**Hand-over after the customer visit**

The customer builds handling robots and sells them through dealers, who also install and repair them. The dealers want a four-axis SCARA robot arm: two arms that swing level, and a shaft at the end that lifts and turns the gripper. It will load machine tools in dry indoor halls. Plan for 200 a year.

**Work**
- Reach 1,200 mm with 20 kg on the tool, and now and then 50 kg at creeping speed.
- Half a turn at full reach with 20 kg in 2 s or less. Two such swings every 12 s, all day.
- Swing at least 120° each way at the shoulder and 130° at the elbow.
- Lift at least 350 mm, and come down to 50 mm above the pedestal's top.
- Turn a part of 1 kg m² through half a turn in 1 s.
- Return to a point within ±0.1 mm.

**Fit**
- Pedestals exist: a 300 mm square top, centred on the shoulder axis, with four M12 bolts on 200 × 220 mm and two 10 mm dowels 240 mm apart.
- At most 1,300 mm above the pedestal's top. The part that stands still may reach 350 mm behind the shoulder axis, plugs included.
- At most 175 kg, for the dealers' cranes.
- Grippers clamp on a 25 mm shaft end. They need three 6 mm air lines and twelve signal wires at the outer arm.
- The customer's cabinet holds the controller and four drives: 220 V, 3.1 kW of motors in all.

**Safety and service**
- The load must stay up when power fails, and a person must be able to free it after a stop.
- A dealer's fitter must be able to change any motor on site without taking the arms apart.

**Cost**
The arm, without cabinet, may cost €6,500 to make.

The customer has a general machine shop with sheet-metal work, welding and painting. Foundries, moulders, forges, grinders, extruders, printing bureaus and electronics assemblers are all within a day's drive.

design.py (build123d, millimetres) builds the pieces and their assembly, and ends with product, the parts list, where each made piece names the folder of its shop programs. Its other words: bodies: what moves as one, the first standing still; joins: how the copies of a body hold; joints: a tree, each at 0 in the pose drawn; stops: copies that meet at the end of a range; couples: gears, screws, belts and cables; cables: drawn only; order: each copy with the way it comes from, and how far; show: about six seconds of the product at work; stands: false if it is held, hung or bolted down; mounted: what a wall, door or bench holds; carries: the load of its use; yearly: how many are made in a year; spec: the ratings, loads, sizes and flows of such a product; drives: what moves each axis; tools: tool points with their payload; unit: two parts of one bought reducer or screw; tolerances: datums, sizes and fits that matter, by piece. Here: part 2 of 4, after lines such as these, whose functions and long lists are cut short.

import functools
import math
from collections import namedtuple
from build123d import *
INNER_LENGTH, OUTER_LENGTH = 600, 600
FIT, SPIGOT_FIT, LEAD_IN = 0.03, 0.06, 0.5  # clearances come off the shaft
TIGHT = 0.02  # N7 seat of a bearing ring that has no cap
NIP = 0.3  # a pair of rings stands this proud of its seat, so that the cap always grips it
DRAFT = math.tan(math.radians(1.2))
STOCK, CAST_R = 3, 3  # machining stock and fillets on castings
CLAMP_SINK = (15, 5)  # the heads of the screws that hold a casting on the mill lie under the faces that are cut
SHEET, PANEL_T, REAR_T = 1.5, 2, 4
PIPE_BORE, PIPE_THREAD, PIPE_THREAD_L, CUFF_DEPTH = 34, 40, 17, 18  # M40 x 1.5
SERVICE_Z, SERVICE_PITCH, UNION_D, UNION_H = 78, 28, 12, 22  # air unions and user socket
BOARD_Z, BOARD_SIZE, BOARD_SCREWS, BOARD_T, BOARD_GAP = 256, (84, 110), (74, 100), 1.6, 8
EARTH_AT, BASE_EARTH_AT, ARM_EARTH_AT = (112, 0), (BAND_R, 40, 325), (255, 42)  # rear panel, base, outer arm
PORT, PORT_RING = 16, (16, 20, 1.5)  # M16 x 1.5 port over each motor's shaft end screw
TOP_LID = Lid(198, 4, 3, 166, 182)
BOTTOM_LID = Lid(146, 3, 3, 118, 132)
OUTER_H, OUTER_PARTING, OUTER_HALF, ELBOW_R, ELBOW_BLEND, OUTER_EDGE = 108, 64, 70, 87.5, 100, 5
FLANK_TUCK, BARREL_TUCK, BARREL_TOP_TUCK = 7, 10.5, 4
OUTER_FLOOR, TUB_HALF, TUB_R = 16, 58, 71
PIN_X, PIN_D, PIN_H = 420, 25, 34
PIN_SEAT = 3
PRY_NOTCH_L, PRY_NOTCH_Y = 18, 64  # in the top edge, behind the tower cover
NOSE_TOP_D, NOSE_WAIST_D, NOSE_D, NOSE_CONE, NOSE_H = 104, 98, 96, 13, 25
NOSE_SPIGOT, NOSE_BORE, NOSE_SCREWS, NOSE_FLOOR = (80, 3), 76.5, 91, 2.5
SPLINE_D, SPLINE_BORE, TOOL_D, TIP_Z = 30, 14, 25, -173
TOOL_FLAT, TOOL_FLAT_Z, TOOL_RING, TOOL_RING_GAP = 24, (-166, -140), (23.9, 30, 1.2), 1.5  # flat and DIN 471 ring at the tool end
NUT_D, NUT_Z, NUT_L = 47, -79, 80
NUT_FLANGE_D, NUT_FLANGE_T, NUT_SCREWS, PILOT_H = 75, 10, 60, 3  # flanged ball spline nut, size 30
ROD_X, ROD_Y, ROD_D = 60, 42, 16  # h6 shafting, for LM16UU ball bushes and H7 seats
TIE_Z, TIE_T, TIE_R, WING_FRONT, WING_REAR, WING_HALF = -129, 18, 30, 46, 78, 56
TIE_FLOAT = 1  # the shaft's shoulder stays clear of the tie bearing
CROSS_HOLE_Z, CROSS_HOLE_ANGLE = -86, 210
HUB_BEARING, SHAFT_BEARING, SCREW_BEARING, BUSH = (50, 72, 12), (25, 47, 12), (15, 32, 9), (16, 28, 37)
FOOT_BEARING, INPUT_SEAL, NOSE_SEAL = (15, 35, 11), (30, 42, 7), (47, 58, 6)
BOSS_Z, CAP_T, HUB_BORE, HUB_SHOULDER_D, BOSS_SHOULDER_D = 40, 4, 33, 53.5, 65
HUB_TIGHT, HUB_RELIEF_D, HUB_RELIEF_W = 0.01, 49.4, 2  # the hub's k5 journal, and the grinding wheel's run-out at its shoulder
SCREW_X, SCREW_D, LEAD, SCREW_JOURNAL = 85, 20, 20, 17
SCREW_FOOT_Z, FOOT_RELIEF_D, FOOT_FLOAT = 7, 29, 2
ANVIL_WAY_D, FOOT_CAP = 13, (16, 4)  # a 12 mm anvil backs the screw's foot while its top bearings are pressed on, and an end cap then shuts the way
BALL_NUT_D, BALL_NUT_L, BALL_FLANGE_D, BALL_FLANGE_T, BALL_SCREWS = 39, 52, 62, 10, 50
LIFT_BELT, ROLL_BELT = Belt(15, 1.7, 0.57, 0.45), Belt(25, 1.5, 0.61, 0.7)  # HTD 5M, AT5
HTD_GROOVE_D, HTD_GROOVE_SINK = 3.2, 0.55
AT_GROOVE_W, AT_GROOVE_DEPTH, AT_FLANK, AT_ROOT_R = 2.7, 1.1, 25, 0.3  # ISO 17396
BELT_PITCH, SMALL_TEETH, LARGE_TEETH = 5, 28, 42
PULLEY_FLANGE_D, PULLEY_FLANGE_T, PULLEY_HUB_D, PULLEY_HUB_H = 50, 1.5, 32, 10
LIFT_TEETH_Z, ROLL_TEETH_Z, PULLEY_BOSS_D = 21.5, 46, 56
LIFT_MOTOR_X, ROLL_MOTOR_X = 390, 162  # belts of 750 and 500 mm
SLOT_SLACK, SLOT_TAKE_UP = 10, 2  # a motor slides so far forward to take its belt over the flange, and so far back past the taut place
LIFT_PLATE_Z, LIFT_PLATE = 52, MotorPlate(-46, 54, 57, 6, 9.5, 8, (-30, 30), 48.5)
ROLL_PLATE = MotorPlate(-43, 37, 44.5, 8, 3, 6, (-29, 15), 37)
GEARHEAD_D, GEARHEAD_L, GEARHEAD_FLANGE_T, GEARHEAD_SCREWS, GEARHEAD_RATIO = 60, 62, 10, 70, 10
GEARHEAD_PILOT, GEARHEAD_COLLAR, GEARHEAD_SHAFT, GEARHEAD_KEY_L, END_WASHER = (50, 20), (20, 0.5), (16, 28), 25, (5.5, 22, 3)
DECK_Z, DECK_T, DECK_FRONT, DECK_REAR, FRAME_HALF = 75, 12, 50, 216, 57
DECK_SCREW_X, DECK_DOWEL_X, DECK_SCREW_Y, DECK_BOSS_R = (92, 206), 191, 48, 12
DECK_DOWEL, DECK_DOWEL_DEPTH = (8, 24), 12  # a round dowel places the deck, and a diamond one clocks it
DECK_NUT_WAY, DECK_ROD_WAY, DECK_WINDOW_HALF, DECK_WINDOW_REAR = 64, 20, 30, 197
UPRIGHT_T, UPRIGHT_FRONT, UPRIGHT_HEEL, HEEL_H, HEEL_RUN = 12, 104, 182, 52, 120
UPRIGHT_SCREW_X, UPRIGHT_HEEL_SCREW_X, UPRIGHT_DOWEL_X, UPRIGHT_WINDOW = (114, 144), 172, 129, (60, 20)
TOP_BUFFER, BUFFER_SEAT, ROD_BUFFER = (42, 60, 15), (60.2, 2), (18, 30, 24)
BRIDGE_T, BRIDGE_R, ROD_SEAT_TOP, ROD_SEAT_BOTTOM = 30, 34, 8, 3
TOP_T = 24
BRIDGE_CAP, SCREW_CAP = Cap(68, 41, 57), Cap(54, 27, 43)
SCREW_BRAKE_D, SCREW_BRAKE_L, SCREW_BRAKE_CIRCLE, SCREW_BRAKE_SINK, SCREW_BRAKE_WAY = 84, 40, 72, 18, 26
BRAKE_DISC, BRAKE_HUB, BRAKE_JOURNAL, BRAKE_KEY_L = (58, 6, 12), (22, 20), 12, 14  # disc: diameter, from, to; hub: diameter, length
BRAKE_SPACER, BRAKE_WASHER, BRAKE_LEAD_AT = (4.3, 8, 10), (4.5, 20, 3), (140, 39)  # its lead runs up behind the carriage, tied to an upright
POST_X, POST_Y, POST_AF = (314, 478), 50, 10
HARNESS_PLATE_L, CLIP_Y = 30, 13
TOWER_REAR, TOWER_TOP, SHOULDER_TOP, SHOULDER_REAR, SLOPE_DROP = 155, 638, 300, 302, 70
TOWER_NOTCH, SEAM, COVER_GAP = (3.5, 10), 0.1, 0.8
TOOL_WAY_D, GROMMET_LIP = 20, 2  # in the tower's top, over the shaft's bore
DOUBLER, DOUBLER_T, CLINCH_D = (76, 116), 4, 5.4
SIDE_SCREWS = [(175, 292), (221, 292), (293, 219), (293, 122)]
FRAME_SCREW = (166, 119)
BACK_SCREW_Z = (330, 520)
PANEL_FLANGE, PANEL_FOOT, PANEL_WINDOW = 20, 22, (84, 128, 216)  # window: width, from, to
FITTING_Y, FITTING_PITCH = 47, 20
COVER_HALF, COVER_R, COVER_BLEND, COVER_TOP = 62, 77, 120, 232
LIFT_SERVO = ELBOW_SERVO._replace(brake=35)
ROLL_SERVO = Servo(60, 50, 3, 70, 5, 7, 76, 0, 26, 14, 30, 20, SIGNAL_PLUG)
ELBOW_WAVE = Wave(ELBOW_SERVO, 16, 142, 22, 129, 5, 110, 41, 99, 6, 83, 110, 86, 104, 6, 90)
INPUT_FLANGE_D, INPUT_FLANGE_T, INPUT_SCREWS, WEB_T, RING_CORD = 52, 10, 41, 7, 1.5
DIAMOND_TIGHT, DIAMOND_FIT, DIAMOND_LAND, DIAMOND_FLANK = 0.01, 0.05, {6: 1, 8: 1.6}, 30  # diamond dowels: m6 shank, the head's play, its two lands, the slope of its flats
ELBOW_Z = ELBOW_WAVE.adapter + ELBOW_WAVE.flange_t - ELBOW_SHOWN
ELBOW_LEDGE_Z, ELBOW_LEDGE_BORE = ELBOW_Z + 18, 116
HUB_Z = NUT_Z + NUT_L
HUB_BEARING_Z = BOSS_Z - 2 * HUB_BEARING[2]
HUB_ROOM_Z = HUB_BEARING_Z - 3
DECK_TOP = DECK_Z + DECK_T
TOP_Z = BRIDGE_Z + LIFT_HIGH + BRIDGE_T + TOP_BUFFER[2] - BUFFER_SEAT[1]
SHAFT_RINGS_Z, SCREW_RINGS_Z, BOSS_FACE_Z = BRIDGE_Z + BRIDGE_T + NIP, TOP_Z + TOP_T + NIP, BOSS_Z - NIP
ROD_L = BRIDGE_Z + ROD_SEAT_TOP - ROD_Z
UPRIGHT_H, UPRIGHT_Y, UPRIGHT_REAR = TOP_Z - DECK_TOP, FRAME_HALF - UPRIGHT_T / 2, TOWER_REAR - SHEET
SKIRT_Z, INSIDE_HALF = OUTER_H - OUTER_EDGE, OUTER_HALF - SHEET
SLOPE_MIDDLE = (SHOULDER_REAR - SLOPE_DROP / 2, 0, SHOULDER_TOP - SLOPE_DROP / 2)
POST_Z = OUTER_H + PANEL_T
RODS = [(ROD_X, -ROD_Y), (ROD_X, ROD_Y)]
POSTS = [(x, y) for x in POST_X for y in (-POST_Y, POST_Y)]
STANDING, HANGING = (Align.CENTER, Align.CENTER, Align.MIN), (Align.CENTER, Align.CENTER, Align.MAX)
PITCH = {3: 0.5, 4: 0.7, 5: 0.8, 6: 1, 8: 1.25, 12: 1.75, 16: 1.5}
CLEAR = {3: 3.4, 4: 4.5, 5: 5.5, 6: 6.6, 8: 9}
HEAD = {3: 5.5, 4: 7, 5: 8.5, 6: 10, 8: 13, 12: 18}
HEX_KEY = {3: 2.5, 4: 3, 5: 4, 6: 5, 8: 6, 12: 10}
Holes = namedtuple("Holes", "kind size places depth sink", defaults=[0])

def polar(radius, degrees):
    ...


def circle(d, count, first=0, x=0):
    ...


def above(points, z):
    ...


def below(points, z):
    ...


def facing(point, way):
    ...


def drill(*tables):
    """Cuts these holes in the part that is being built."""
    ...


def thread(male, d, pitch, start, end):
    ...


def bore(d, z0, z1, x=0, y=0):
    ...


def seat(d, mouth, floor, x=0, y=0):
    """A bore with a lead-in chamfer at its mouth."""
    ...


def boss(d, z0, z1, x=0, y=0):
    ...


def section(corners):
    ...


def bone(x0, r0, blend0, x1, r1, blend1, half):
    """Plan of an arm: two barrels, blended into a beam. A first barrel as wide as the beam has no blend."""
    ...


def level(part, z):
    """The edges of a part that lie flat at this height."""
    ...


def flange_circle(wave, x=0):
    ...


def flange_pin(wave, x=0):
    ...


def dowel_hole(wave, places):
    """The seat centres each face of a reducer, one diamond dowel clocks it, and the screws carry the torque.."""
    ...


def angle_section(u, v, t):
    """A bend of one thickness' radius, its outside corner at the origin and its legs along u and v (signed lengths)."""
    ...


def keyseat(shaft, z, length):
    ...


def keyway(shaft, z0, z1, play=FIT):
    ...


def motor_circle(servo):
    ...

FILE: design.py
def lid_holes(lid):
    return Holes("sunk", 4, above(circle(lid.circle, 6, 30 * (lid is TOP_LID)), lid.t), lid.t)


def make_lid(lid):
    with BuildPart() as part:
        Cylinder(lid.d / 2, lid.t, align=STANDING)
        drill(lid_holes(lid))
    return part.part


def make_shoulder_lid():
    return make_lid(TOP_LID)


def make_elbow_lid():
    return make_lid(BOTTOM_LID)


# ================================================================ outer arm
DECK_SCREWS = [(x, y) for x in DECK_SCREW_X for y in (-DECK_SCREW_Y, DECK_SCREW_Y)]
DECK_DOWELS = [(DECK_DOWEL_X, y) for y in (-DECK_SCREW_Y, DECK_SCREW_Y)]


def plate_screws(plate, x=0):
    return [(x + u, way * plate.screw_y) for u in plate.screw_x for way in (-1, 1)]


OUTER_TOP_HOLES = [
    Holes("tap", 8, above(DECK_SCREWS, DECK_Z), 13),
    Holes("tap", 8, above(plate_screws(LIFT_PLATE, LIFT_MOTOR_X), LIFT_PLATE_Z), 12.4),
    Holes("tap", 5, above(POSTS, OUTER_H), 8),
    Holes("dowel", DECK_DOWEL[0], above(DECK_DOWELS, DECK_Z), DECK_DOWEL_DEPTH),
]
OUTER_DOWEL_HOLE = dowel_hole(ELBOW_WAVE, below(flange_pin(ELBOW_WAVE, OUTER_LENGTH), ELBOW_Z))
OUTER_BOTTOM_HOLES = [
    Holes("clear", 5, below(circle(NOSE_SCREWS, 4), 0), BOSS_Z),
    Holes("tap", 5, below(flange_circle(ELBOW_WAVE, OUTER_LENGTH), ELBOW_Z), 8),
    Holes("tap through", 8, below([(PIN_X, 0)], PIN_SEAT), OUTER_FLOOR - PIN_SEAT),
    OUTER_DOWEL_HOLE,
]
# The casting is screwed to the mill's plate through its floor; the holes are tapped and plugged afterwards
OUTER_CLAMPS = [(x, y) for x in (125, 504) for y in (-44, 44)]
OUTER_CLAMP_HOLES = [Holes("tap through", 8, below(OUTER_CLAMPS, 0), OUTER_FLOOR), Holes("blind", CLAMP_SINK[0], below(OUTER_CLAMPS, 0), CLAMP_SINK[1])]
OUTER_EARTH_HOLE = Holes("tap", 4, above([ARM_EARTH_AT], OUTER_FLOOR), 6)
# Pads on the tub's walls: from x, to x, inner edge, height of the machined top
TUB_PADS = [(DECK_SCREW_X[0] - DECK_BOSS_R, DECK_SCREW_X[0] + DECK_BOSS_R, DECK_SCREW_Y - DECK_BOSS_R, DECK_Z),
            (DECK_DOWEL_X - DECK_BOSS_R, DECK_SCREW_X[1] + DECK_BOSS_R, DECK_SCREW_Y - DECK_BOSS_R, DECK_Z),
            *[(x - 13, x + 13, y - 12, LIFT_PLATE_Z) for x, y in plate_screws(LIFT_PLATE, LIFT_MOTOR_X) if y > 0],
            *[(x - 10, x + 10, POST_Y - 9, OUTER_H) for x in POST_X]]
FRONT_BLOCK_X, ELBOW_BLOCK_X, SCREW_WELL_R, PAD_STOCK, RETAINER_MARGIN = 82, 520, 30, 2, 1.6


def outer_plan(z):
    """The flanks bulge: they fall in as a parabola under the parting, and the elbow's barrel above it too."""
    low = z < OUTER_PARTING
    span = OUTER_PARTING if low else OUTER_H - OUTER_PARTING
    part, lean = abs(z - OUTER_PARTING) / span, DRAFT * span
    tuck = lambda whole: lean * part + (whole - lean) * part ** 2
    half, r = OUTER_HALF - tuck(FLANK_TUCK if low else lean), ELBOW_R - tuck(BARREL_TUCK if low else BARREL_TOP_TUCK)
    return Pos(0, 0, z) * bone(0, half, 0, OUTER_LENGTH, r, ELBOW_BLEND, half)


@functools.cache
def outer_skin():
    with BuildPart() as part:
        loft([outer_plan(OUTER_PARTING * k / 2) for k in range(3)])
        loft([outer_plan(OUTER_PARTING + (OUTER_H - OUTER_PARTING) * k / 2) for k in range(3)])
        fillet(level(part, OUTER_H), OUTER_EDGE)
    return part.part


def tub_plan(z):
    """What is open at height z inside the outer arm, its corners rounded for the sand."""
    with BuildSketch() as sketch:
        add(bone(0, TUB_HALF, 0, OUTER_LENGTH, TUB_R, ELBOW_BLEND, TUB_HALF))
        if z < BOSS_Z + PAD_STOCK:
            with Locations((FRONT_BLOCK_X, 0)):
                Rectangle(400, 400, align=(Align.MAX, Align.CENTER), mode=Mode.SUBTRACT)
            with Locations((SCREW_X, 0)):
                Circle(SCREW_WELL_R)
        if z < ELBOW_LEDGE_Z:
            with Locations((ELBOW_BLOCK_X, 0)):
                Rectangle(400, 400, align=(Align.MIN, Align.CENTER), mode=Mode.SUBTRACT)
        for start, end, edge, top in TUB_PADS:
            if z < top + PAD_STOCK:
                with Locations(*[((start + end) / 2, way * (edge + 20)) for way in (-1, 1)]):
                    RectangleRounded(end - start, 40, 6, mode=Mode.SUBTRACT)
        sharp = [v for v in sketch.vertices() if abs(abs(v.Y) - TUB_HALF) < 1e-3 and 1 < v.X < ELBOW_BLOCK_X + 1]
        fillet(sharp, 4)
    return Pos(0, 0, z) * sketch.sketch


@functools.cache
def outer_room(past=5):
    """The cored tub, with the holes for the spline hub and the elbow unit."""
    floors = [OUTER_FLOOR, BOSS_Z + PAD_STOCK, ELBOW_LEDGE_Z, LIFT_PLATE_Z + PAD_STOCK, DECK_Z + PAD_STOCK]
    with BuildPart() as part:
        for z in floors:
            extrude(tub_plan(z), OUTER_H + past - z)
        fillet(level(part, OUTER_FLOOR) + level(part, ELBOW_LEDGE_Z).filter_by(lambda e: (e @ 0.5).X > ELBOW_BLOCK_X + 1), CAST_R)
        fillet(level(part, BOSS_Z + PAD_STOCK).filter_by(lambda e: abs((e @ 0.5).Y) > DECK_SCREW_Y - DECK_BOSS_R + 3 or (e @ 0.5).X < 0), CAST_R)
        boss(BOSS_SHOULDER_D - 2 * STOCK, -past, OUTER_H)
        boss(ELBOW_LEDGE_BORE - 2 * STOCK, 0, OUTER_H, OUTER_LENGTH)
        boss(ELBOW_WAVE.flange_d - 2 * STOCK, -past, ELBOW_Z - STOCK, OUTER_LENGTH)
        fillet(level(part, ELBOW_Z - STOCK).sort_by(SortBy.LENGTH)[-1], CAST_R)
    return part.part


def retainer_outline(margin=0):
    """Covers the hub's bearings, and the whole of each ball bush."""
    with BuildSketch() as sketch:
        Circle(NOSE_SCREWS / 2 + 7 + margin)
        for x, y in RODS:
            with Locations((x / 2, y / 2)):
                SlotCenterToCenter(math.hypot(x, y), BUSH[1] + 2 * margin, rotation=math.degrees(math.atan2(y, x)))
        fillet(sketch.vertices().filter_by(lambda v: abs(math.hypot(v.X, v.Y) - NOSE_SCREWS / 2 - 7 - margin) < 1e-3 and abs(v.Y) > 1), 8)
    return sketch.sketch


def pad_pockets():
    """The patches that are milled on the pads, with their heights."""
    patches = []
    for start, end, edge, top in TUB_PADS:
        for way in (-1, 1) if top < OUTER_H else ():
            with BuildSketch() as sketch:
                with Locations(((start + end) / 2, way * (edge - 9 + TUB_HALF - 0.4) / 2)):
                    RectangleRounded(end - start + 26, TUB_HALF - 0.4 - edge + 9, 9)
            patches.append((sketch.sketch, top))
    return patches


REBATE_HALF, REBATE_TOOL = INSIDE_HALF - 0.2, 10


def make_outer_arm():
    with BuildPart() as part:
        add(outer_skin())
        add(outer_room(), mode=Mode.SUBTRACT)
        # The tower cover's skirt sits in a rebate; a notch at each end of it takes a lever to lift the cover.
        with BuildSketch(Plane.XY.offset(SKIRT_Z)):
            with Locations((SHOULDER_REAR / 2, 0)):
                SlotCenterToCenter(SHOULDER_REAR, 2 * (REBATE_HALF + REBATE_TOOL))
                SlotCenterToCenter(SHOULDER_REAR, 2 * REBATE_HALF, mode=Mode.SUBTRACT)
            with Locations((SHOULDER_REAR, 0)):
                Rectangle(400, 400, align=(Align.MIN, Align.CENTER), mode=Mode.SUBTRACT)
            for way in (-1, 1):
                with Locations((SHOULDER_REAR, way * (REBATE_HALF + REBATE_TOOL / 2))):
                    Circle(REBATE_TOOL / 2)
                with Locations((SHOULDER_REAR + PRY_NOTCH_L / 2, way * (PRY_NOTCH_Y + REBATE_TOOL / 2))):
                    SlotOverall(PRY_NOTCH_L, REBATE_TOOL)
        extrude(amount=OUTER_EDGE + 1, mode=Mode.SUBTRACT)
        for patch, z in [(retainer_outline(RETAINER_MARGIN), BOSS_FACE_Z), *pad_pockets()]:
            extrude(Pos(0, 0, z) * patch, NIP + PAD_STOCK + CAST_R, mode=Mode.SUBTRACT)
        seat(HUB_BEARING[1], BOSS_FACE_Z, HUB_BEARING_Z)
        bore(BOSS_SHOULDER_D, 0, BOSS_Z)
        seat(NOSE_SPIGOT[0], 0, HUB_ROOM_Z)
        for x, y in RODS:
            seat(BUSH[1], BOSS_FACE_Z, BOSS_Z - BUSH[2], x, y)
            bore(ROD_D + 2, 0, BOSS_Z, x, y)
        seat(FOOT_BEARING[1] - TIGHT, OUTER_FLOOR, SCREW_FOOT_Z, SCREW_X)
        bore(FOOT_RELIEF_D, OUTER_FLOOR, SCREW_FOOT_Z - FOOT_FLOAT, SCREW_X)
        bore(ANVIL_WAY_D, 0, SCREW_FOOT_Z, SCREW_X)
        seat(FOOT_CAP[0], 0, FOOT_CAP[1], SCREW_X)
        seat(ELBOW_WAVE.flange_d, 0, ELBOW_Z, OUTER_LENGTH)
        bore(ELBOW_LEDGE_BORE, 0, ELBOW_LEDGE_Z, OUTER_LENGTH)
        seat(PIN_D, 0, PIN_SEAT, PIN_X)
        drill(*OUTER_CLAMP_HOLES, *OUTER_TOP_HOLES, *OUTER_BOTTOM_HOLES, OUTER_EARTH_HOLE)
    return part.part


# ================================================================ roll axis
NOSE_SEAL_Z = NOSE_FLOOR - NOSE_H
NOSE_PROFILE = [(NUT_D / 2 + 1, -NOSE_H), (NOSE_D / 2, -NOSE_H, LEAD_IN), (NOSE_D / 2, -NOSE_CONE - 1), (NOSE_WAIST_D / 2, -NOSE_CONE), (NOSE_TOP_D / 2, -1), (NOSE_TOP_D / 2, 0),
                ((NOSE_SPIGOT[0] - SPIGOT_FIT) / 2, 0), ((NOSE_SPIGOT[0] - SPIGOT_FIT) / 2, NOSE_SPIGOT[1], LEAD_IN), (NOSE_BORE / 2, NOSE_SPIGOT[1]),
                (NOSE_BORE / 2, NOSE_SEAL_Z + NOSE_SEAL[2]), (NOSE_SEAL[1] / 2, NOSE_SEAL_Z + NOSE_SEAL[2], LEAD_IN), (NOSE_SEAL[1] / 2, NOSE_SEAL_Z), (NUT_D / 2 + 1, NOSE_SEAL_Z)]
NOSE_HOLES = [Holes("tap", 5, above(circle(NOSE_SCREWS, 4), 0), 6)]


def make_nose():
    with BuildPart() as part:
        revolve(section(NOSE_PROFILE), Axis.Z)
        drill(*NOSE_HOLES)
    return part.part


RETAINER_HOLES = [Holes("clear", 5, above(circle(NOSE_SCREWS, 4), CAP_T), CAP_T), Holes("plain", DECK_ROD_WAY - 2, above(RODS, CAP_T), CAP_T)]


def make_retainer():
    with BuildPart() as part:
        extrude(retainer_outline(), CAP_T)
        bore(BOSS_SHOULDER_D, 0, CAP_T)
        drill(*RETAINER_HOLES)
    return part.part


PULLEY_WEB_Z, PULLEY_SCREWS = BOSS_Z + PILOT_H, (HUB_BORE + HUB_BEARING[0]) / 2
HUB_TOP, DRIVE_PIN_AT = PULLEY_WEB_Z - NIP, [polar(PULLEY_SCREWS / 2, 30)]
HUB_JOURNAL_D, HUB_PILOT_Z = HUB_BEARING[0] + HUB_TIGHT, HUB_Z + PILOT_H + 0.5
HUB_HOLES = [Holes("tap through", 6, below(circle(NUT_SCREWS, 4, 45), HUB_Z), NUT_FLANGE_T), Holes("tap", 4, above(circle(PULLEY_SCREWS, 6), HUB_TOP), 10),
             Holes("reamed", 4, above(DRIVE_PIN_AT, HUB_TOP), 8)]


def spline_hub_profile(stock=0):
    """stock: what is left on the journal, its shoulder and the nut's pilot for grinding."""
    journal, shoulder, pilot = HUB_JOURNAL_D / 2 + stock, HUB_BEARING_Z + stock, NUT_D / 2 - stock
    return [(pilot, HUB_Z, LEAD_IN + stock), (NUT_FLANGE_D / 2, HUB_Z, LEAD_IN), (NUT_FLANGE_D / 2, HUB_Z + NUT_FLANGE_T, LEAD_IN), (HUB_SHOULDER_D / 2, HUB_Z + NUT_FLANGE_T),
            (HUB_SHOULDER_D / 2, shoulder), (journal, shoulder), (journal, HUB_TOP, LEAD_IN + stock), (HUB_BORE / 2, HUB_TOP, LEAD_IN), (HUB_BORE / 2, HUB_PILOT_Z), (pilot, HUB_PILOT_Z)]


def make_spline_hub():
    """Carries the spline nut below and the large pulley above."""
    with BuildPart() as part:
        revolve(section(spline_hub_profile()), Axis.Z)
        with BuildSketch(Plane.XY.offset(HUB_BEARING_Z)):
            Circle(HUB_JOURNAL_D / 2)
            Circle(HUB_RELIEF_D / 2, mode=Mode.SUBTRACT)
        extrude(amount=HUB_RELIEF_W, mode=Mode.SUBTRACT)
        drill(*HUB_HOLES)
    return part.part


def tip_r(teeth, belt):
    return teeth * BELT_PITCH / (2 * math.pi) - belt.pitch_line


def groove(belt, play=0):
    """One groove, its mouth at the origin and open toward +x; with play it is the belt's tooth."""
    with BuildSketch() as sketch:
        if belt is LIFT_BELT:
            with Locations((-HTD_GROOVE_SINK, 0)):
                Circle(HTD_GROOVE_D / 2 - play)
        else:
            floor, mouth = AT_GROOVE_W / 2 - play, AT_GROOVE_W / 2 - play + (AT_GROOVE_DEPTH + 1) * math.tan(math.radians(AT_FLANK))
            Polygon((-AT_GROOVE_DEPTH, -floor), (1, -mouth), (1, mouth), (-AT_GROOVE_DEPTH, floor), align=None)
            fillet(sketch.vertices().group_by(Axis.X)[0], AT_ROOT_R)
    return sketch.sketch


def toothed(teeth, belt):
    """The section of a pulley, with the tips of its teeth rounded."""
    tip, gap = tip_r(teeth, belt), groove(belt)
    with BuildSketch() as sketch:
        Circle(tip)
        with PolarLocations(tip, teeth):
            add(gap, mode=Mode.SUBTRACT)
        fillet(sketch.vertices().filter_by(lambda v: abs(math.hypot(v.X, v.Y) - tip) < 1e-4), belt.tip_round)
    return sketch.sketch


ROLL_TEETH_TOP, ROLL_PULLEY_R = ROLL_TEETH_Z + ROLL_BELT.width + 2, tip_r(LARGE_TEETH, ROLL_BELT) + LEAD_IN
ROLL_PULLEY_PROFILE = [((HUB_BEARING[0] + FIT) / 2, BOSS_Z, LEAD_IN), (PULLEY_BOSS_D / 2, BOSS_Z), (PULLEY_BOSS_D / 2, ROLL_TEETH_Z), (ROLL_PULLEY_R, ROLL_TEETH_Z),
                       (ROLL_PULLEY_R, ROLL_TEETH_TOP), (HUB_BORE / 2, ROLL_TEETH_TOP, LEAD_IN), (HUB_BORE / 2, PULLEY_WEB_Z), ((HUB_BEARING[0] + FIT) / 2, PULLEY_WEB_Z)]
ROLL_PULLEY_HOLES = [Holes("clear", 4, above(circle(PULLEY_SCREWS, 6), ROLL_TEETH_TOP), ROLL_TEETH_TOP - PULLEY_WEB_Z),
                     Holes("plain", 4.05, above(DRIVE_PIN_AT, ROLL_TEETH_TOP), ROLL_TEETH_TOP - PULLEY_WEB_Z)]


def make_spline_pulley():
    """Turned from 42-tooth AT5 pulley bar."""
    with BuildPart() as part:
        extrude(Pos(0, 0, BOSS_Z) * toothed(LARGE_TEETH, ROLL_BELT), ROLL_TEETH_TOP - BOSS_Z)
        revolve(section(ROLL_PULLEY_PROFILE), Axis.Z, mode=Mode.INTERSECT)
        drill(*ROLL_PULLEY_HOLES)
    return part.part


def flanged_pulley(belt):
    """The teeth of a small catalogue pulley, from z = 0, between their flanges."""
    top = belt.width + 2
    extrude(toothed(SMALL_TEETH, belt), top, dir=(0, 0, 1))
    boss(PULLEY_FLANGE_D, 0, -PULLEY_FLANGE_T)
    boss(PULLEY_FLANGE_D, top, top + PULLEY_FLANGE_T)


def make_gearhead_pulley():
    """Steel, tight on its key; the shaft's end screw clamps it against the collar."""
    with BuildPart() as part:
        flanged_pulley(ROLL_BELT)
        bore(GEARHEAD_SHAFT[0], -10, 50)
        keyway(GEARHEAD_SHAFT[0], -10, 50, play=0)
    return part.part


LIFT_HUB_Z = LIFT_BELT.width + 2 + PULLEY_FLANGE_T


def set_screw_place(shaft, length):
    return facing((0, (shaft - FIT) / 2 + length, LIFT_HUB_Z + PULLEY_HUB_H / 2), (0, 1, 0))


def pulley_set_hole(shaft):
    return Holes("tap through", 5, [set_screw_place(shaft, (PULLEY_HUB_D - shaft + FIT) / 2)], (PULLEY_HUB_D - shaft) / 2 + 1)


def make_lift_pulley(shaft):
    """With a hub, a keyway and a set screw."""
    with BuildPart() as part:
        flanged_pulley(LIFT_BELT)
        boss(PULLEY_HUB_D, LIFT_HUB_Z, LIFT_HUB_Z + PULLEY_HUB_H)
        drill(pulley_set_hole(shaft))
        bore(shaft, -10, 50)
        keyway(shaft, -10, 50)
    return part.part


def make_belt(teeth, centres, belt):
    """From a pulley of these teeth at the origin to a small one; the teeth are drawn on the free runs."""
    r0, r1 = tip_r(teeth, belt), tip_r(SMALL_TEETH, belt)
    lean = math.degrees(math.acos((r0 - r1) / centres))

    def loop(more):
        a, b = polar(r0 + more, lean), polar(r1 + more, lean)
        with BuildSketch() as sketch:
            with BuildLine():
                ThreePointArc(a, (-r0 - more, 0), (a[0], -a[1]))
                Line((a[0], -a[1]), (centres + b[0], -b[1]))
                ThreePointArc((centres + b[0], -b[1]), (centres + r1 + more, 0), (centres + b[0], b[1]))
                Line((centres + b[0], b[1]), a)
            make_face()
        return sketch.sketch

    tooth = groove(belt, 0.1)
    with BuildPart() as part:
        with BuildSketch():
            add(loop(belt.back))
            add(loop(0), mode=Mode.SUBTRACT)
            with Locations(*[Rot(0, 0, way * lean) * Pos(r0, -way * s) for s in range(15, int(centres) - 14, BELT_PITCH) for way in (-1, 1)]):
                add(tooth)
        extrude(amount=belt.width)
    return part.part


SPLINE_TOP, TOOL_RING_Z = SHAFT_RINGS_Z + 10, TIE_Z - TOOL_RING_GAP
SPLINE_NUT_HOLES = Holes("clear", 6, below(circle(NUT_SCREWS, 4, 45), HUB_Z - NUT_FLANGE_T), NUT_FLANGE_T)
BALL_TRACKS = [(way * (SPLINE_D / 2 + 1), 0) for way in (-1, 1)]


def make_spline_shaft():
    """Hollow, with two ball tracks. Tool end 25 h7: a tool stops on the ring, clear of the tie plate, and its set screw bears on the flat, which is the roll axis's zero."""
    foot, shoulder = TIE_Z + TIE_T + TIE_FLOAT, SHAFT_RINGS_Z - 2 * SHAFT_BEARING[2]
    with BuildPart() as part:
        revolve(section([(SPLINE_BORE / 2, TIP_Z, 0.5), (TOOL_D / 2, TIP_Z, 1), (TOOL_D / 2, foot), (SPLINE_D / 2, foot), (SPLINE_D / 2, shoulder),
                         (TOOL_D / 2, shoulder), (TOOL_D / 2, SPLINE_TOP, 1), (SPLINE_BORE / 2, SPLINE_TOP)]), Axis.Z)
        for x, y in BALL_TRACKS:
            bore(5, TIE_Z + TIE_T + 8, shoulder, x, y)
        add(Pos(0, 0, TOOL_RING_Z) * make_ring(TOOL_RING[0], SPLINE_D, TOOL_RING[2] + 0.1), mode=Mode.SUBTRACT)
        with Locations((TOOL_FLAT - TOOL_D / 2, 0, TOOL_FLAT_Z[0])):
            Box(TOOL_D, TOOL_D, TOOL_FLAT_Z[1] - TOOL_FLAT_Z[0], align=(Align.MIN, Align.CENTER, Align.MIN), mode=Mode.SUBTRACT)
        drill(Holes("plain", 5, [facing((*polar(SPLINE_D / 2, CROSS_HOLE_ANGLE), CROSS_HOLE_Z), (*polar(1, CROSS_HOLE_ANGLE), 0))], SPLINE_D / 2))
    return part.part


def make_spline_nut():
    """Its two rows of balls are drawn as ribs."""
    with BuildPart() as part:
        revolve(section([(SPLINE_D / 2 + FIT, NUT_Z), (NUT_D / 2, NUT_Z, 1), (NUT_D / 2, HUB_Z - NUT_FLANGE_T), (NUT_FLANGE_D / 2, HUB_Z - NUT_FLANGE_T), (NUT_FLANGE_D / 2, HUB_Z),
                         ((NUT_D - FIT) / 2, HUB_Z), ((NUT_D - FIT) / 2, HUB_Z + PILOT_H, LEAD_IN), (SPLINE_D / 2 + FIT, HUB_Z + PILOT_H)]), Axis.Z)
        for x, y in BALL_TRACKS:
            boss(5 - 2 * FIT, NUT_Z + 6, HUB_Z - 4, x, y)
        drill(SPLINE_NUT_HOLES)
    return part.part


GEARHEAD_HOLES = [Holes("tap through", 5, above(circle(GEARHEAD_SCREWS, 4, 45), 0), GEARHEAD_FLANGE_T), Holes("tap", 5, below(motor_circle(ROLL_SERVO), -GEARHEAD_L), 5)]
GEARHEAD_SHOULDER, SUN_Z = GEARHEAD_PILOT[1] + GEARHEAD_COLLAR[1], -16
GEARHEAD_TIP, GEARHEAD_KEY_Z = GEARHEAD_SHOULDER + GEARHEAD_SHAFT[1], GEARHEAD_SHOULDER + GEARHEAD_SHAFT[1] / 2
GEARHEAD_END_HOLE = Holes("tap", 5, above([(0, 0)], GEARHEAD_TIP), 11)


def make_gearhead_case():
    """Its flange is at z = 0 and its shaft points up, like a motor's. The output bearings lie in the long pilot, next to the pulley."""
    with BuildPart() as part:
        for z, length in ((-GEARHEAD_L, 18), (-GEARHEAD_FLANGE_T, GEARHEAD_FLANGE_T)):
            with BuildSketch(Plane.XY.offset(z)):
                RectangleRounded(GEARHEAD_D, GEARHEAD_D, 4)
            extrude(amount=length)
        boss(GEARHEAD_D - 0.5, 0, -GEARHEAD_L)
        boss(GEARHEAD_PILOT[0] - FIT, 0, GEARHEAD_PILOT[1])
        bore(ROLL_SERVO.pilot, -GEARHEAD_L, ROLL_SERVO.pilot_h + 1 - GEARHEAD_L)
        bore(32, -GEARHEAD_L, SUN_Z - 13)
        bore(44, SUN_Z - 13, SUN_Z + 12)
        bore(GEARHEAD_COLLAR[0] + 0.05, SUN_Z + 12, GEARHEAD_PILOT[1])
        drill(*GEARHEAD_HOLES)
    return part.part


def make_gearhead_carrier():
    r, collar = GEARHEAD_SHAFT[0] / 2, GEARHEAD_COLLAR[0] / 2
    with BuildPart() as part:
        revolve(section([(0, SUN_Z + 0.5), (5, SUN_Z + 0.5), (5, SUN_Z - 12.9), (21.95, SUN_Z - 12.9), (21.95, SUN_Z + 11.9), (collar, SUN_Z + 11.9),
                         (collar, GEARHEAD_SHOULDER), (r, GEARHEAD_SHOULDER), (r, GEARHEAD_TIP, LEAD_IN), (0, GEARHEAD_TIP)]), Axis.Z)
        keyseat(GEARHEAD_SHAFT[0], GEARHEAD_KEY_Z, GEARHEAD_KEY_L)
        drill(GEARHEAD_END_HOLE)
    return part.part


def make_gearhead_sun():
    """The sun pinion with its keyed sleeve for the motor's shaft."""
    tip = ROLL_SERVO.shaft_l - GEARHEAD_L
    with BuildPart() as part:
        boss(28, 5 - GEARHEAD_L, SUN_Z - 13.4)
        boss(9.8, tip, SUN_Z)
        bore(ROLL_SERVO.shaft, -GEARHEAD_L, tip)
        keyway(ROLL_SERVO.shaft, -GEARHEAD_L, tip)
    return part.part


def slotted_plate(plate, pilot):
    with BuildSketch() as sketch:
        with Locations(((plate.front + plate.rear) / 2, 0)):
            RectangleRounded(plate.rear - plate.front, 2 * plate.half, plate.corner)
        Circle(pilot / 2 + 0.15, mode=Mode.SUBTRACT)
        with Locations(*plate_screws(plate, (SLOT_SLACK - SLOT_TAKE_UP) / 2)):
            SlotCenterToCenter(SLOT_SLACK + SLOT_TAKE_UP, CLEAR[plate.screw], mode=Mode.SUBTRACT)
    return sketch.sketch


LIFT_PLATE_HOLES = [Holes("tap through", 6, above(motor_circle(LIFT_SERVO), LIFT_PLATE.t), LIFT_PLATE.t)]

JACK_HOLES = Holes("tap through", 4, [facing((ROLL_PLATE.rear, way * ROLL_PLATE.screw_y, ROLL_PLATE.t / 2), (1, 0, 0)) for way in (-1, 1)],
                   ROLL_PLATE.rear - ROLL_PLATE.screw_x[1] - SLOT_SLACK - 2)
ROLL_PLATE_HOLES = [Holes("clear", 5, below(circle(GEARHEAD_SCREWS, 4, 45), 0), ROLL_PLATE.t), JACK_HOLES]
JACK_L = 25
JACK_OUT = JACK_L - (ROLL_PLATE.rear - ROLL_PLATE.screw_x[1] - ROLL_PLATE.screw / 2)


def make_lift_motor_plate():
    """It is drawn back in its slots with a spring balance, 200 N, and screwed down."""
    with BuildPart() as part:
        extrude(slotted_plate(LIFT_PLATE, LIFT_SERVO.pilot), LIFT_PLATE.t)
        drill(*LIFT_PLATE_HOLES)
    return part.part


def make_roll_motor_plate():
    """Two jack screws in its rear edge bear on the rear clamp screws and draw it back, until each run of the belt pulls 500 N."""
    with BuildPart() as part:
        extrude(slotted_plate(ROLL_PLATE, GEARHEAD_PILOT[0]), ROLL_PLATE.t)
        drill(*ROLL_PLATE_HOLES)
    return part.part


# ================================================================ lift axis (all but rods and tie plate
def both_sides(*xs):
    return [(x, way * UPRIGHT_Y) for way in (-1, 1) for x in xs]


FOOT_SCREW_X = (UPRIGHT_SCREW_X[0], UPRIGHT_HEEL_SCREW_X)
DECK_HOLES = [
    Holes("clear", 8, above(DECK_SCREWS, DECK_T), DECK_T),
    Holes("tap through", 6, above(plate_screws(ROLL_PLATE, ROLL_MOTOR_X), DECK_T), DECK_T),
    Holes("dowel through", DECK_DOWEL[0], above(DECK_DOWELS, DECK_T), DECK_T),
    Holes("dowel through", 6, above(both_sides(UPRIGHT_DOWEL_X), DECK_T), DECK_T),
    Holes("plain", DECK_ROD_WAY, above(RODS, DECK_T), DECK_T),
    Holes("clear", 6, above(both_sides(*FOOT_SCREW_X), DECK_T), DECK_T),
]


def frame_outline(front, rear):
    with BuildSketch() as sketch:
        with Locations(((front + rear) / 2, 0)):
            RectangleRounded(rear - front, 2 * FRAME_HALF, 5)
    return sketch.sketch


def deck_window(inset=0):
    with BuildSketch() as sketch:
        with Locations(((SCREW_X + DECK_WINDOW_REAR) / 2, 0)):
            RectangleRounded(DECK_WINDOW_REAR - SCREW_X - 2 * inset, 2 * (DECK_WINDOW_HALF - inset), 9)
    return sketch.sketch


def make_deck():
    """It goes down over the ball screw and its nut. Through its window the roll belt is led onto its pulley, and plucked to measure its pull."""
    with BuildPart() as part:
        extrude(frame_outline(DECK_FRONT - 6, DECK_REAR), DECK_T)
        bore(DECK_NUT_WAY, 0, DECK_T, SCREW_X)
        extrude(deck_window(), DECK_T, mode=Mode.SUBTRACT)
        drill(*DECK_HOLES)
    return part.part


# An upright lies flat: x along the arm, y up from the deck, z through its thickness.
def edge_places(xs, y, way):
    return [facing((x, y, UPRIGHT_T / 2), (0, way, 0)) for x in xs]


UPRIGHT_EDGE_HOLES = [
    Holes("tap", 6, edge_places(FOOT_SCREW_X, 0, -1), 13),
    Holes("tap", 6, edge_places(UPRIGHT_SCREW_X, UPRIGHT_H, 1), 11),
    Holes("reamed", 6, edge_places([UPRIGHT_DOWEL_X], 0, -1) + edge_places([UPRIGHT_DOWEL_X], UPRIGHT_H, 1), 10),
    Holes("tap", 4, [facing((UPRIGHT_REAR, z - DECK_TOP, UPRIGHT_T / 2), (1, 0, 0)) for z in BACK_SCREW_Z], 8.5),
]
UPRIGHT_FACE_HOLES = [Holes("tap through", 5, above([(FRAME_SCREW[0], FRAME_SCREW[1] - DECK_TOP)], UPRIGHT_T), UPRIGHT_T)]
UPRIGHT_WINDOWS = [((UPRIGHT_FRONT + UPRIGHT_REAR) / 2, y) for y in (105, 190, 300, 385)]


def upright_outline():
    with BuildSketch() as sketch:
        Polygon((UPRIGHT_FRONT, 0), (UPRIGHT_HEEL, 0), (UPRIGHT_HEEL, HEEL_H), (UPRIGHT_REAR, HEEL_H + HEEL_RUN), (UPRIGHT_REAR, UPRIGHT_H), (UPRIGHT_FRONT, UPRIGHT_H), align=None)
        fillet(sketch.vertices().filter_by_position(Axis.Y, 1, UPRIGHT_H - 1), 30)
    return sketch.sketch


def make_upright():
    with BuildPart() as part:
        with BuildSketch():
            add(upright_outline())
            with Locations(*UPRIGHT_WINDOWS):
                SlotOverall(*UPRIGHT_WINDOW, rotation=90, mode=Mode.SUBTRACT)
        extrude(amount=UPRIGHT_T)
        drill(*UPRIGHT_EDGE_HOLES, *UPRIGHT_FACE_HOLES)
    return part.part


TOP_PLATE_HOLES = [
    Holes("clear", 6, above(both_sides(*UPRIGHT_SCREW_X), TOP_T), TOP_T),
    Holes("dowel through", 6, above(both_sides(UPRIGHT_DOWEL_X), TOP_T), TOP_T),
    Holes("tap", 4, above(circle(SCREW_CAP.circle, 4, 45, SCREW_X), TOP_T), 8),
    Holes("tap", 4, above(circle(SCREW_BRAKE_CIRCLE, 3, 0, SCREW_X), TOP_T), 8),
    Holes("plain", 8, above([BRAKE_LEAD_AT], TOP_T), TOP_T),
]


def make_top_plate():
    with BuildPart() as part:
        extrude(frame_outline(DECK_FRONT, UPRIGHT_REAR - 0.5), TOP_T)
        bore(SCREW_CAP.bore, 0, TOP_T, SCREW_X)
        seat(SCREW_BEARING[1], TOP_T, TOP_T + NIP - 2 * SCREW_BEARING[2], SCREW_X)
        seat(BUFFER_SEAT[0], 0, BUFFER_SEAT[1], SCREW_X)
        drill(*TOP_PLATE_HOLES)
    return part.part


def cap_holes(cap):
    return Holes("clear", 4, above(circle(cap.circle, 4, 45), CAP_T), CAP_T)


def make_cap(cap):
    with BuildPart() as part:
        boss(cap.d, 0, CAP_T)
        bore(cap.bore, 0, CAP_T)
        drill(cap_holes(cap))
    return part.part


def make_screw_cap():
    return make_cap(SCREW_CAP)


def make_bridge_cap():
    return make_cap(BRIDGE_CAP)


def wing_outline(nose, tail=0):
    """Round about the shaft, widening to the two rods; a tail reaches round the ball screw."""
    touch = polar(nose, math.degrees(math.atan2(WING_HALF, WING_FRONT) + math.acos(nose / math.hypot(WING_FRONT, WING_HALF))))
    with BuildSketch() as sketch:
        with BuildLine():
            front = ThreePointArc(touch, (-nose, 0), (touch[0], -touch[1]))
            Polyline(front @ 1, (WING_FRONT, -WING_HALF), (WING_REAR, -WING_HALF), (WING_REAR, WING_HALF), (WING_FRONT, WING_HALF), touch)
        make_face()
        fillet(sketch.vertices().filter_by(lambda v: v.X > WING_FRONT - 1), 3)
        if tail:
            with Locations((SCREW_X, 0)):
                Circle(tail)
            fillet(sketch.vertices().filter_by(lambda v: abs(v.X - WING_REAR) < 1e-3 and abs(v.Y) < tail), 9)
    return sketch.sketch


BRIDGE_HOLES = [
    Holes("clear", 8, above(RODS, BRIDGE_T), BRIDGE_T, 9),
    Holes("tap", 5, below(circle(BALL_SCREWS, 4, 45, SCREW_X), 0), 10),
    Holes("tap", 4, above(circle(BRIDGE_CAP.circle, 4, 45), BRIDGE_T), 8),
    Holes("plain", SCREW_D + 2, above([(SCREW_X, 0)], BRIDGE_T), BRIDGE_T),
]


def make_bridge():
    with BuildPart() as part:
        extrude(wing_outline(BRIDGE_R, BALL_FLANGE_D / 2 + 2), BRIDGE_T)
        bore(BRIDGE_CAP.bore, 0, BRIDGE_T)
        seat(SHAFT_BEARING[1], BRIDGE_T, BRIDGE_T + NIP - 2 * SHAFT_BEARING[2])
        for x, y in RODS:
            seat(ROD_D, 0, ROD_SEAT_TOP, x, y)
        drill(*BRIDGE_HOLES)
    return part.part


TIE_HOLES = [Holes("clear", 8, below(RODS, 0), TIE_T, 8.5)]


def make_tie_plate():
    with BuildPart() as part:
        extrude(wing_outline(TIE_R), TIE_T)
        bore(BRIDGE_CAP.bore, 0, TIE_T)
        seat(SHAFT_BEARING[1] - TIGHT, TIE_T, TIE_T - SHAFT_BEARING[2])
        for x, y in RODS:
            seat(ROD_D, TIE_T, TIE_T - ROD_SEAT_BOTTOM, x, y)
        drill(*TIE_HOLES)
    return part.part


ROD_PROFILE = [(0, 0), (ROD_D / 2, 0, 0.4), (ROD_D / 2, ROD_L, 0.4), (0, ROD_L)]
ROD_HOLES = [Holes("tap", 8, below([(0, 0)], 0) + above([(0, 0)], ROD_L), 13.5)]


def make_guide_rod():
    with BuildPart() as part:
        revolve(section(ROD_PROFILE), Axis.Z)
        drill(*ROD_HOLES)
    return part.part


SCREW_SHOULDER_Z = LIFT_TEETH_Z + LIFT_HUB_Z + PULLEY_HUB_H
SCREW_TOP, SCREW_KEY_Z = SCREW_RINGS_Z + 9, 34
SCREW_TIP, BRAKE_KEY_Z, SCREW_BRAKE_Z = SCREW_TOP + BRAKE_HUB[1] - 1, SCREW_TOP + 9.5, TOP_Z + TOP_T + BRAKE_SPACER[2]
SCREW_END_HOLE = Holes("tap", 4, above([(0, 0)], SCREW_TIP), 8)
BALL_NUT_HOLES = Holes("clear", 5, below(circle(BALL_SCREWS, 4, 45), -BALL_FLANGE_T), BALL_FLANGE_T)


def make_ball_screw():
    """It hangs from its top bearings; its foot is free to slide in a roller bearing. Its ball track is left out."""
    r, end, tail, neck = SCREW_D / 2, SCREW_BEARING[0] / 2, (BRAKE_JOURNAL - FIT) / 2, SCREW_RINGS_Z - 2 * SCREW_BEARING[2]
    foot, journal, step = FOOT_BEARING[0] / 2, (SCREW_JOURNAL - FIT) / 2, SCREW_FOOT_Z + FOOT_BEARING[2]
    with BuildPart() as part:
        revolve(section([(0, SCREW_FOOT_Z), (foot, SCREW_FOOT_Z, LEAD_IN), (foot, step), (journal, step, 0.3), (journal, SCREW_SHOULDER_Z), (r, SCREW_SHOULDER_Z),
                         (r, neck), (end, neck), (end, SCREW_TOP, LEAD_IN), (tail, SCREW_TOP), (tail, SCREW_TIP, LEAD_IN), (0, SCREW_TIP)]), Axis.Z)
        keyseat(SCREW_JOURNAL, SCREW_KEY_Z, ROLL_SERVO.key_l)
        keyseat(BRAKE_JOURNAL, BRAKE_KEY_Z, BRAKE_KEY_L)
        drill(SCREW_END_HOLE)
    return part.part


SCREW_BRAKE_HOLES = Holes("clear", 4, above(circle(SCREW_BRAKE_CIRCLE, 3), SCREW_BRAKE_L), SCREW_BRAKE_L, SCREW_BRAKE_SINK)


def make_screw_brake_stator():
    """Its springs grip the friction disc whenever the coil has no current."""
    with BuildPart() as part:
        boss(SCREW_BRAKE_D, 0, SCREW_BRAKE_L)
        bore(SCREW_BRAKE_WAY, 0, SCREW_BRAKE_L)
        bore(BRAKE_DISC[0] + 2, BRAKE_DISC[1] - 0.2, BRAKE_DISC[2] + 0.2)
        drill(SCREW_BRAKE_HOLES)
    return part.part


def make_screw_brake_rotor():
    """Hub and friction disc, drawn as one piece; the screw's end washer clamps the hub against the screw's shoulder."""
    foot = SCREW_TOP - SCREW_BRAKE_Z
    with BuildPart() as part:
        boss(BRAKE_HUB[0], foot, foot + BRAKE_HUB[1])
        boss(BRAKE_DISC[0], BRAKE_DISC[1], BRAKE_DISC[2])
        bore(BRAKE_JOURNAL, -10, 50)
        keyway(BRAKE_JOURNAL, -10, 50)
    return part.part


def make_ball_nut():
    with BuildPart() as part:
        boss(BALL_FLANGE_D, 0, -BALL_FLANGE_T)
        boss(BALL_NUT_D, 0, -BALL_NUT_L)
        bore(SCREW_D + 0.1, 0, -BALL_NUT_L)
        drill(BALL_NUT_HOLES)
    return part.part


# ================================================================ covers
def tower_plan(half, rear):
    with BuildSketch() as sketch:
        Circle(half)
        Rectangle(rear, 2 * half, align=(Align.MIN, Align.CENTER))
    return sketch.sketch


TOWER_SIDE = [(SHOULDER_REAR, SKIRT_Z), (SHOULDER_REAR, SHOULDER_TOP - SLOPE_DROP), (SHOULDER_REAR - SLOPE_DROP, SHOULDER_TOP), (TOWER_REAR, SHOULDER_TOP),
              (TOWER_REAR, TOWER_TOP - TOWER_NOTCH[1]), (TOWER_REAR - TOWER_NOTCH[0], TOWER_TOP - TOWER_NOTCH[1]), (TOWER_REAR - TOWER_NOTCH[0], TOWER_TOP)]


def on_both_flanks(points, y):
    return [facing((x, way * y, z), (0, way, 0)) for way in (-1, 1) for x, z in points]


TOWER_HOLES = [Holes("clear", 4, on_both_flanks(SIDE_SCREWS, OUTER_HALF), SHEET), Holes("clear", 5, on_both_flanks([FRAME_SCREW], OUTER_HALF), SHEET)]


def make_tower_cover():
    with BuildPart() as part:
        with BuildSketch(Plane.XY.offset(SKIRT_Z)):
            add(tower_plan(OUTER_HALF, SHOULDER_REAR))
            add(tower_plan(INSIDE_HALF, SHOULDER_REAR), mode=Mode.SUBTRACT)
        extrude(amount=TOWER_TOP - SKIRT_Z)
        with BuildSketch(Plane.XZ):
            Polygon((-2 * OUTER_HALF, SKIRT_Z), *TOWER_SIDE, (-2 * OUTER_HALF, TOWER_TOP), align=None)
        extrude(amount=2 * OUTER_HALF, both=True, mode=Mode.INTERSECT)
        drill(*TOWER_HOLES)
    return part.part


CAP_HALF, CAP_FOOT_Z = INSIDE_HALF - SEAM, SHOULDER_TOP + COVER_GAP
TOWER_CAP_HOLES = [Holes("clear", 4, [facing((TOWER_REAR, way * UPRIGHT_Y, z), (1, 0, 0)) for way in (-1, 1) for z in BACK_SCREW_Z], SHEET)]


def make_tower_cap():
    """Top and back of the tower in one bent piece."""
    with BuildPart() as part:
        extrude(Pos(TOWER_REAR, 0, TOWER_TOP) * (Plane.XZ * angle_section(-TOWER_REAR - OUTER_HALF, CAP_FOOT_Z - TOWER_TOP, SHEET)), OUTER_HALF, both=True)
        extrude(tower_plan(CAP_HALF, SHOULDER_REAR), 2 * TOWER_TOP, mode=Mode.INTERSECT)
        bore(TOOL_WAY_D, TOWER_TOP, TOWER_TOP - SHEET)
        drill(*TOWER_CAP_HOLES)
    return part.part


SLOPE = Pos(*SLOPE_MIDDLE) * Rot(0, 45, 0)  # x runs down the slope, z out of it
AIR_AT = [(k * FITTING_PITCH, -FITTING_Y) for k in (-1, 0, 1)]
LAMP_AT, USER_AT, BUTTON_AT = [(k * FITTING_PITCH, FITTING_Y) for k in (-1, 0, 1)]
PANEL_FRONT, FOOT_HALF_W = TOWER_REAR - 1, COVER_HALF - SHEET - 1.5
ROOF_FLANGE, WALL_FLANGE = (PANEL_FRONT, SHOULDER_REAR - SLOPE_DROP - 4), (OUTER_H + 7, SHOULDER_TOP - SLOPE_DROP - 4)
PANEL_NUT_HOLES = Holes("plain", CLINCH_D, on_both_flanks(SIDE_SCREWS, INSIDE_HALF), PANEL_T)
PANEL_SLOPE_HOLES = [((0, 0), PIPE_THREAD + 0.5), *[(at, UNION_D + 0.5) for at in (*AIR_AT, LAMP_AT, USER_AT, BUTTON_AT)]]


def make_cable_panel():
    """Roof, slope and rear wall of the tower's shoulder, with flanges for the cover's screws and a foot under the posts."""
    t, knee, body = PANEL_T, PANEL_T * math.tan(math.pi / 8), INSIDE_HALF - 2 * PANEL_T
    x0, x1, z0, z1 = SHOULDER_REAR - SLOPE_DROP, SHOULDER_REAR, SHOULDER_TOP, SHOULDER_TOP - SLOPE_DROP
    outside = [(PANEL_FRONT, z0), (x0, z0), (x1, z1), (x1, OUTER_H + t), (x1 + PANEL_FOOT, OUTER_H + t)]
    inside = [(PANEL_FRONT, z0 - t), (x0 - knee, z0 - t), (x1 - t, z1 - knee), (x1 - t, OUTER_H), (x1 + PANEL_FOOT, OUTER_H)]
    with BuildPart() as part:
        with BuildSketch(Plane.XZ) as side:
            Polygon(*inside, *outside[::-1], align=None)
            for corner, r in ((outside[1], 2 * t), (outside[2], 2 * t), (outside[3], t), (inside[1], t), (inside[2], t), (inside[3], 2 * t)):
                fillet(side.vertices().sort_by_distance(corner)[0], r)
        extrude(amount=body, both=True)
        with BuildSketch(Plane(SLOPE)):
            Rectangle(SLOPE_DROP * math.sqrt(2) - 4 * knee - 4, 2 * CAP_HALF)
        extrude(amount=-t)
        for way in (-1, 1):
            roof = Plane((ROOF_FLANGE[0], way * INSIDE_HALF, z0), x_dir=(0, 1, 0), z_dir=(1, 0, 0))
            extrude(roof * angle_section(-way * 3 * t, -PANEL_FLANGE, t), ROOF_FLANGE[1] - ROOF_FLANGE[0])
            wall = Plane((x1, way * INSIDE_HALF, WALL_FLANGE[0]))
            extrude(wall * angle_section(-PANEL_FLANGE, -way * 3 * t, t), WALL_FLANGE[1] - WALL_FLANGE[0])
            with Locations((x1 - t, way * (FOOT_HALF_W + 10), OUTER_H)):
                Box(PANEL_FOOT + t, 20, 2 * t + 1, align=(Align.MIN, Align.CENTER, Align.MIN), mode=Mode.SUBTRACT)
        with BuildSketch(Plane.YZ.offset(x1)):
            with Locations((0, (PANEL_WINDOW[1] + PANEL_WINDOW[2]) / 2)):
                RectangleRounded(PANEL_WINDOW[0], PANEL_WINDOW[2] - PANEL_WINDOW[1], 8)
        extrude(amount=-t, mode=Mode.SUBTRACT)
        drill(PANEL_NUT_HOLES, Holes("clear", 5, above(POSTS[:2], POST_Z), t), *[Holes("plain", d, [SLOPE * Pos(*at)], t) for at, d in PANEL_SLOPE_HOLES])
    return part.part


def make_panel_doubler():
    """Spreads a pull on the conduit over the sloping panel."""
    with BuildPart() as part:
        with BuildSketch():
            RectangleRounded(*DOUBLER, 5)
        extrude(amount=DOUBLER_T)
        drill(*[Holes("plain", d, above([at], DOUBLER_T), DOUBLER_T) for at, d in PANEL_SLOPE_HOLES])
    return part.part


COVER_FRONT = SHOULDER_REAR + COVER_GAP


def cover_plan(inset):
    with BuildSketch() as sketch:
        add(bone(0, COVER_HALF - inset, 0, OUTER_LENGTH, COVER_R - inset, COVER_BLEND + inset, COVER_HALF - inset))
        with Locations((COVER_FRONT, 0)):
            Rectangle(OUTER_LENGTH, 400, align=(Align.MAX, Align.CENTER), mode=Mode.SUBTRACT)
    return sketch.sketch


def make_elbow_cover_wall():
    with BuildPart() as part:
        with BuildSketch(Plane.XY.offset(OUTER_H)):
            add(cover_plan(0))
            add(cover_plan(SHEET), mode=Mode.SUBTRACT)
        extrude(amount=COVER_TOP - OUTER_H)
    return part.part


COVER_TOP_T = 3
COVER_TOP_HOLES = Holes("sunk", 4, above(POSTS, COVER_TOP), COVER_TOP_T)


def make_elbow_cover_top():
    with BuildPart() as part:
        extrude(Pos(0, 0, COVER_TOP) * cover_plan(SHEET + SEAM), -COVER_TOP_T)
        drill(COVER_TOP_HOLES)
    return part.part


CLIP_REACH = 11
HARNESS_HOLES = [Holes("clear", 5, above([(0, -POST_Y), (0, POST_Y)], PANEL_T), PANEL_T),
                 Holes("plain", CLINCH_D, above([(0, way * (CLIP_Y + CLIP_REACH)) for way in (-1, 1)], PANEL_T), PANEL_T)]


def make_harness_plate():
    """The elbow motor's cables are clipped to it."""
    with BuildPart() as part:
        with BuildSketch():
            RectangleRounded(HARNESS_PLATE_L, 2 * FOOT_HALF_W, 4)
        extrude(amount=PANEL_T)
        drill(*HARNESS_HOLES)
    return part.part


# ================================================================ standard parts
def hex_socket(af, top, depth):
    with BuildSketch() as sketch:
        RegularPolygon(af / 2, 6, major_radius=False)
    extrude(Pos(0, 0, top) * sketch.sketch, -depth, mode=Mode.SUBTRACT)


@functools.cache
def make_screw(standard, d, length):
    """ISO 4762 cap, ISO 7380 button, ISO 10642 countersunk or ISO 4026 set screw."""
    r = d / 2
    head, top, af = {
        4762: ([(r, 0), (HEAD[d] / 2, 0), (HEAD[d] / 2, d, d / 10)], d, HEX_KEY[d]),
        7380: ([(r, 0), (0.95 * d, 0), (0.95 * d, 0.08 * d), (0.86 * d, 0.22 * d), (0.65 * d, 0.43 * d), (0.39 * d, 0.55 * d)], 0.55 * d, HEX_KEY.get(d - 1, 2)),
        10642: ([(r, -0.62 * d), (1.12 * d, 0)], 0, HEX_KEY.get(d - 1, 2)),
        4026: ([(r, 0)], 0, d / 2),
    }[standard]
    with BuildPart() as part:
        revolve(section([(0, -length), (r, -length, min(0.12 * d, 0.6)), *head, (0, top)]), Axis.Z)
        hex_socket(af, top, (0.55 if standard == 4762 else 0.38) * d)
    return part.part


@functools.cache
def make_ring(inside, outside, height, edge=0):
    """A washer, bush, buffer or bearing ring."""
    with BuildPart() as part:
        outer = [(outside / 2, z, edge) if edge else (outside / 2, z) for z in (0, height)]
        revolve(section([(inside / 2, 0), *outer, (inside / 2, height)]), Axis.Z)
    return part.part


def split_d(size):
    return size[0] + 0.32 * (size[1] - size[0])


def make_inner_ring(size):
    with BuildPart() as part:
        revolve(section([(size[0] / 2, 0, 0.5), (split_d(size) / 2, 0), (split_d(size) / 2, size[2]), (size[0] / 2, size[2], 0.5)]), Axis.Z)
    return part.part


def make_outer_ring(size):
    return make_ring(split_d(size) + 0.1, size[1], size[2], 0.3)


def make_lip_seal(size):
    inside, outside, height = size[0] / 2, size[1] / 2, size[2]
    with BuildPart() as part:
        revolve(section([(inside + 1, 0), (outside, 0, 0.3), (outside, height), (outside - 1.5, height), (outside - 1.5, 1.5), (inside + 2.3, 1.5),
                         (inside + 2.3, height - 1), (inside + 0.8, height - 1), (inside, height - 2.2), (inside + 1, height - 3.5)]), Axis.Z)
    return part.part


def make_o_ring(d):
    with BuildPart() as part:
        Torus((d + RING_CORD) / 2, RING_CORD / 2)
    return part.part


def make_dowel(d, length):
    with BuildPart() as part:
        revolve(section([(0, 0), (d / 2, 0, 0.6), (d / 2, length, 0.6), (0, length)]), Axis.Z)
    return part.part


def make_diamond_dowel(d, length, depth):
    """Its round m6 shank is pressed into a hole of this depth with retaining compound, so that it can't turn, and ends just under the face.
    Four flats leave its head two lands, toward +y and -y, so that it has room in its hole along x."""
    r, head, land, shank = (d + DIAMOND_TIGHT) / 2, (d - DIAMOND_FIT) / 2, DIAMOND_LAND[d] / 2, depth - LEAD_IN
    slope = math.tan(math.radians(DIAMOND_FLANK))
    tip = math.sqrt(head ** 2 - land ** 2) + land / slope
    with BuildPart() as part:
        revolve(section([(0, 0), (r, 0, 0.6), (r, shank), (head, shank), (head, length, 0.6), (0, length)]), Axis.Z)
        with BuildSketch(Plane.XY.offset(shank)):
            Circle(d)
            Polygon((tip * slope, 0), (0, tip), (-tip * slope, 0), (0, -tip), align=None, mode=Mode.SUBTRACT)
        extrude(amount=length - shank, mode=Mode.SUBTRACT)
    return part.part


def make_end_cap(d, height):
    """A steel cup in rubber; its closed face is z = 0."""
    with BuildPart() as part:
        revolve(section([(0, 0), (d / 2, 0), (d / 2, height, 0.3), (d / 2 - 1.2, height), (d / 2 - 1.2, 1.2), (0, 1.2)]), Axis.Z)
    return part.part


def make_lock_nut(d, outside, face, height):
    """Self-locking, with four slots; only its narrow face touches the inner ring."""
    with BuildPart() as part:
        revolve(section([(d / 2, 0), (face / 2, 0), (outside / 2, 1.5), (outside / 2, height), (d / 2, height)]), Axis.Z)
        with PolarLocations(outside / 2, 4):
            Box(4, 4, 3 * height, mode=Mode.SUBTRACT)
    return part.part


def hexagon(af, z0, z1):
    with BuildSketch() as sketch:
        RegularPolygon(af / 2, 6, major_radius=False)
    extrude(Pos(0, 0, z0) * sketch.sketch, z1 - z0)


def make_thin_nut(d, af, height):
    with BuildPart() as part:
        hexagon(af, 0, height)
        bore(d, 0, height)
    return part.part


def make_clinch_nut():
    with BuildPart() as part:
        boss(7.9, 0, 2)
        boss(CLINCH_D, 0, -0.9)
        bore(4, -0.9, 2)
    return part.part


def make_port_plug():
    """With it out, a key reaches the shaft end screw, and the motor draws out of its hub; grease goes in here too."""
    with BuildPart() as part:
        revolve(section([(0, -12), (PORT / 2, -12, 1), (PORT / 2, 0), (10.5, 0), (10.5, 3, 0.5), (0, 3)]), Axis.Z)
        hex_socket(8, 3, 7.5)
    return part.part


Standoff = namedtuple("Standoff", "af height stud stud_l screw screw_l")
COVER_POST = Standoff(POST_AF, COVER_TOP - COVER_TOP_T - POST_Z, 5, 10, 4, 10)
COVER_STUD = Standoff(POST_AF, INSIDE_HALF - FRAME_HALF, 5, 10, 5, 9)
BOARD_POST = Standoff(5.5, BOARD_GAP, 3, REAR_T, 3, 6)


def make_standoff(size):
    with BuildPart() as part:
        hexagon(size.af, 0, size.height)
        boss(size.stud, 0, -size.stud_l)
        bore(size.screw, size.height, size.height - size.screw_l)
    return part.part


def standoff_threads(size):
    return [thread(True, size.stud, PITCH[size.stud], (0, 0, -size.stud_l), (0, 0, 0)), thread(False, size.screw, PITCH[size.screw], (0, 0, size.height), (0, 0, size.height - size.screw_l))]
